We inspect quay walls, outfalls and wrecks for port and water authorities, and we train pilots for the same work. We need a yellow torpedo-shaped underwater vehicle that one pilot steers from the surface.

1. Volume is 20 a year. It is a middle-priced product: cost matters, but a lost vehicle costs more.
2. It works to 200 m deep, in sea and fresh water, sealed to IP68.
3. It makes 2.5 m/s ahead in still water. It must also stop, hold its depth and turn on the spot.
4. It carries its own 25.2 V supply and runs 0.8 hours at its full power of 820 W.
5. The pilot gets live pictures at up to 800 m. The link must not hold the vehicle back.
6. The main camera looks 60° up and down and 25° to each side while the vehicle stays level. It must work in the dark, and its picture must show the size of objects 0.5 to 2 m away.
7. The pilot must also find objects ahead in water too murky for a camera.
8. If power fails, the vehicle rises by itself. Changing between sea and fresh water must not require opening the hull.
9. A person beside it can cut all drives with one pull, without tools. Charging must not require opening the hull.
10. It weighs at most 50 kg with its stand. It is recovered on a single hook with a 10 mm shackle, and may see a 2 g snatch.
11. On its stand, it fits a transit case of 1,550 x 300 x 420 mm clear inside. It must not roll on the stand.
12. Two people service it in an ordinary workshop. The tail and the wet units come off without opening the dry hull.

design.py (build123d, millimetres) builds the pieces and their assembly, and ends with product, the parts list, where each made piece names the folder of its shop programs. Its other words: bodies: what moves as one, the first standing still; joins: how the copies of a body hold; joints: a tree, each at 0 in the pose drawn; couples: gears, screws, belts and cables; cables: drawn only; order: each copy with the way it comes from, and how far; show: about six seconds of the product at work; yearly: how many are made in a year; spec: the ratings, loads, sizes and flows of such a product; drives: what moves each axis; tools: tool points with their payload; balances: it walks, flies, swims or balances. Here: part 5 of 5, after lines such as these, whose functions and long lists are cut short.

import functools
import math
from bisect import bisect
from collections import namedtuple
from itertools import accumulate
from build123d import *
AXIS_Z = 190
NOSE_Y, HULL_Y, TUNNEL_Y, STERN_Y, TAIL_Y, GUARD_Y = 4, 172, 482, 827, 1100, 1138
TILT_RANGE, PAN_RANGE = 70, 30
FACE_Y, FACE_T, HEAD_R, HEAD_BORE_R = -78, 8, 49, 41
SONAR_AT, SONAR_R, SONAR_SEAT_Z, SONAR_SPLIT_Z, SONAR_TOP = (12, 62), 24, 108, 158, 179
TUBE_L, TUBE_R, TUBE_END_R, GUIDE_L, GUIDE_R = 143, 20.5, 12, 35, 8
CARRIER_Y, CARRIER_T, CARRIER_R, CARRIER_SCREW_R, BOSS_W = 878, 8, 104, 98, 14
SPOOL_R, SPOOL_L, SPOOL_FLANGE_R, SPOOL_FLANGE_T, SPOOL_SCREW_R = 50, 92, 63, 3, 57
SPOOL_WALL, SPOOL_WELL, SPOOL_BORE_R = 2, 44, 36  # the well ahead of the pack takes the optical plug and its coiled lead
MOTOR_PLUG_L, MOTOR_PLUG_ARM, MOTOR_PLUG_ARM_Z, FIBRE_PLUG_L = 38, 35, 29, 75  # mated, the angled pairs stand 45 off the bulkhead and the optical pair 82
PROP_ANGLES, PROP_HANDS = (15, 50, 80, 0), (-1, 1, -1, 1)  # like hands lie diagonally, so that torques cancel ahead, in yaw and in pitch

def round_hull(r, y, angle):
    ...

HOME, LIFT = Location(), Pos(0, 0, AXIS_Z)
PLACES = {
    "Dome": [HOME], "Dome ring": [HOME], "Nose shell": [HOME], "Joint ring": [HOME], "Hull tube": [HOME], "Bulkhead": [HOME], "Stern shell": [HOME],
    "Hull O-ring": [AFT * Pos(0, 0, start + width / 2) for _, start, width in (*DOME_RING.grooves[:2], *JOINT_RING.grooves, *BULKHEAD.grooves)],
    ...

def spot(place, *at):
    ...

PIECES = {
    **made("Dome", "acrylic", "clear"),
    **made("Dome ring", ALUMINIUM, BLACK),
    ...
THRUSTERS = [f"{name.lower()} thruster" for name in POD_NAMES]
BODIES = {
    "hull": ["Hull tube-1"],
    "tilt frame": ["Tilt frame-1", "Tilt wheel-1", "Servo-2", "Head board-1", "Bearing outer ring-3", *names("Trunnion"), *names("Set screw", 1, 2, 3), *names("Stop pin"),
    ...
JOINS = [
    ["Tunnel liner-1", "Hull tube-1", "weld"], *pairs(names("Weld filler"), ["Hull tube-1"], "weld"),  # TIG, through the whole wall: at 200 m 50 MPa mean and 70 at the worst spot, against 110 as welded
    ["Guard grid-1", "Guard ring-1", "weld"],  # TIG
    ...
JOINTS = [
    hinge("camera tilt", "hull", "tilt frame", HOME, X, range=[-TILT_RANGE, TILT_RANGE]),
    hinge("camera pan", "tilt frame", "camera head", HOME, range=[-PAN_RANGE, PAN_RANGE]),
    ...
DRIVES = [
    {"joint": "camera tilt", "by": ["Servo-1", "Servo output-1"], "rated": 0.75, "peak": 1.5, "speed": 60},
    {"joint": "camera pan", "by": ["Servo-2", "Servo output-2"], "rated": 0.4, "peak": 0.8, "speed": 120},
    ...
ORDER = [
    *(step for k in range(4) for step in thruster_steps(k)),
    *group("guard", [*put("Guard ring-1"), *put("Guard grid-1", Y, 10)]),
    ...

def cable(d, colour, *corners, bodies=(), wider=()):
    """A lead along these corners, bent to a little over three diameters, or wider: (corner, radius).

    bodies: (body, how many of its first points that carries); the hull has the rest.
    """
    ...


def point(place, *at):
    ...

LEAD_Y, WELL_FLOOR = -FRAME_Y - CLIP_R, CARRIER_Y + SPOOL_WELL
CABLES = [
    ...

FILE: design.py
    cable(3.5, "yellow", point(PLACES["Fibre plug"][0], 0, 0, FIBRE_PLUG_L), (0, WELL_FLOOR - 3, 0),  # the pack's lead, coiled in its well
          *(round_hull(40, WELL_FLOOR - 3 - 3 * k, 60 * k) for k in range(6)), round_hull(40, WELL_FLOOR, 300)),
    cable(0.25, "yellow", (0, WELL_FLOOR + 20, SPOOL_BORE_R), (0, CARRIER_Y + SPOOL_L + 30, 0), (0, TAIL_Y + TUBE_L + GUIDE_L, 0)),  # fibre, paying out
]


def thrust(port, starboard, **others):
    """Turns that the propellers of each side have run ahead."""
    turns = {name: -360 * hand * ahead for name, hand, ahead in zip(THRUSTERS, PROP_HANDS, (port, port, starboard, starboard))}
    return {**turns, **{name.replace("_", " "): value for name, value in others.items()}}


product = {
    "name": "Gluptak underwater inspection vehicle",
    "yearly": 20,
    "balances": True,
    "pieces": PIECES,
    "bodies": BODIES,
    "joins": JOINS,
    "joints": JOINTS,
    "couples": [{"follows": "tilt pinion", "drive": "camera tilt", "between": ["Tilt pinion-1", "Tilt wheel-1"], "belt": "Tilt belt-1"}],
    "drives": DRIVES,
    "tools": [{"on": "Camera-1", "at": spot(HOME, 0, FACE_Y, 0), "payload_kg": 0}],
    "cables": CABLES,
    "order": ORDER,
    "show": [
        {"move": thrust(3, 3, vertical_thruster=-720, sonar_scan=135), "seconds": 1.5, "steady": True},  # dive and run ahead
        {"move": thrust(5, 2, vertical_thruster=-1080, sonar_scan=225, camera_pan=PAN_RANGE), "seconds": 1},  # turn toward the find
        {"move": thrust(6, 3, vertical_thruster=-1800, sonar_scan=360, camera_pan=0, camera_tilt=60), "seconds": 1.5},  # hover and look down
        {"move": thrust(5, 2, vertical_thruster=-1080, sonar_scan=540, camera_pan=-20, camera_tilt=-40), "seconds": 2},  # back off and look up
        {"move": thrust(7, 4, vertical_thruster=0, sonar_scan=630, camera_pan=0, camera_tilt=0), "seconds": 1},  # rise
    ],
    "spec": {"grams": 42500, "size": [260, 1390, AXIS_Z + SONAR_TOP], "volts": 25.2, "watts": 820, "run_hours": 0.8, "ip": 68},
}
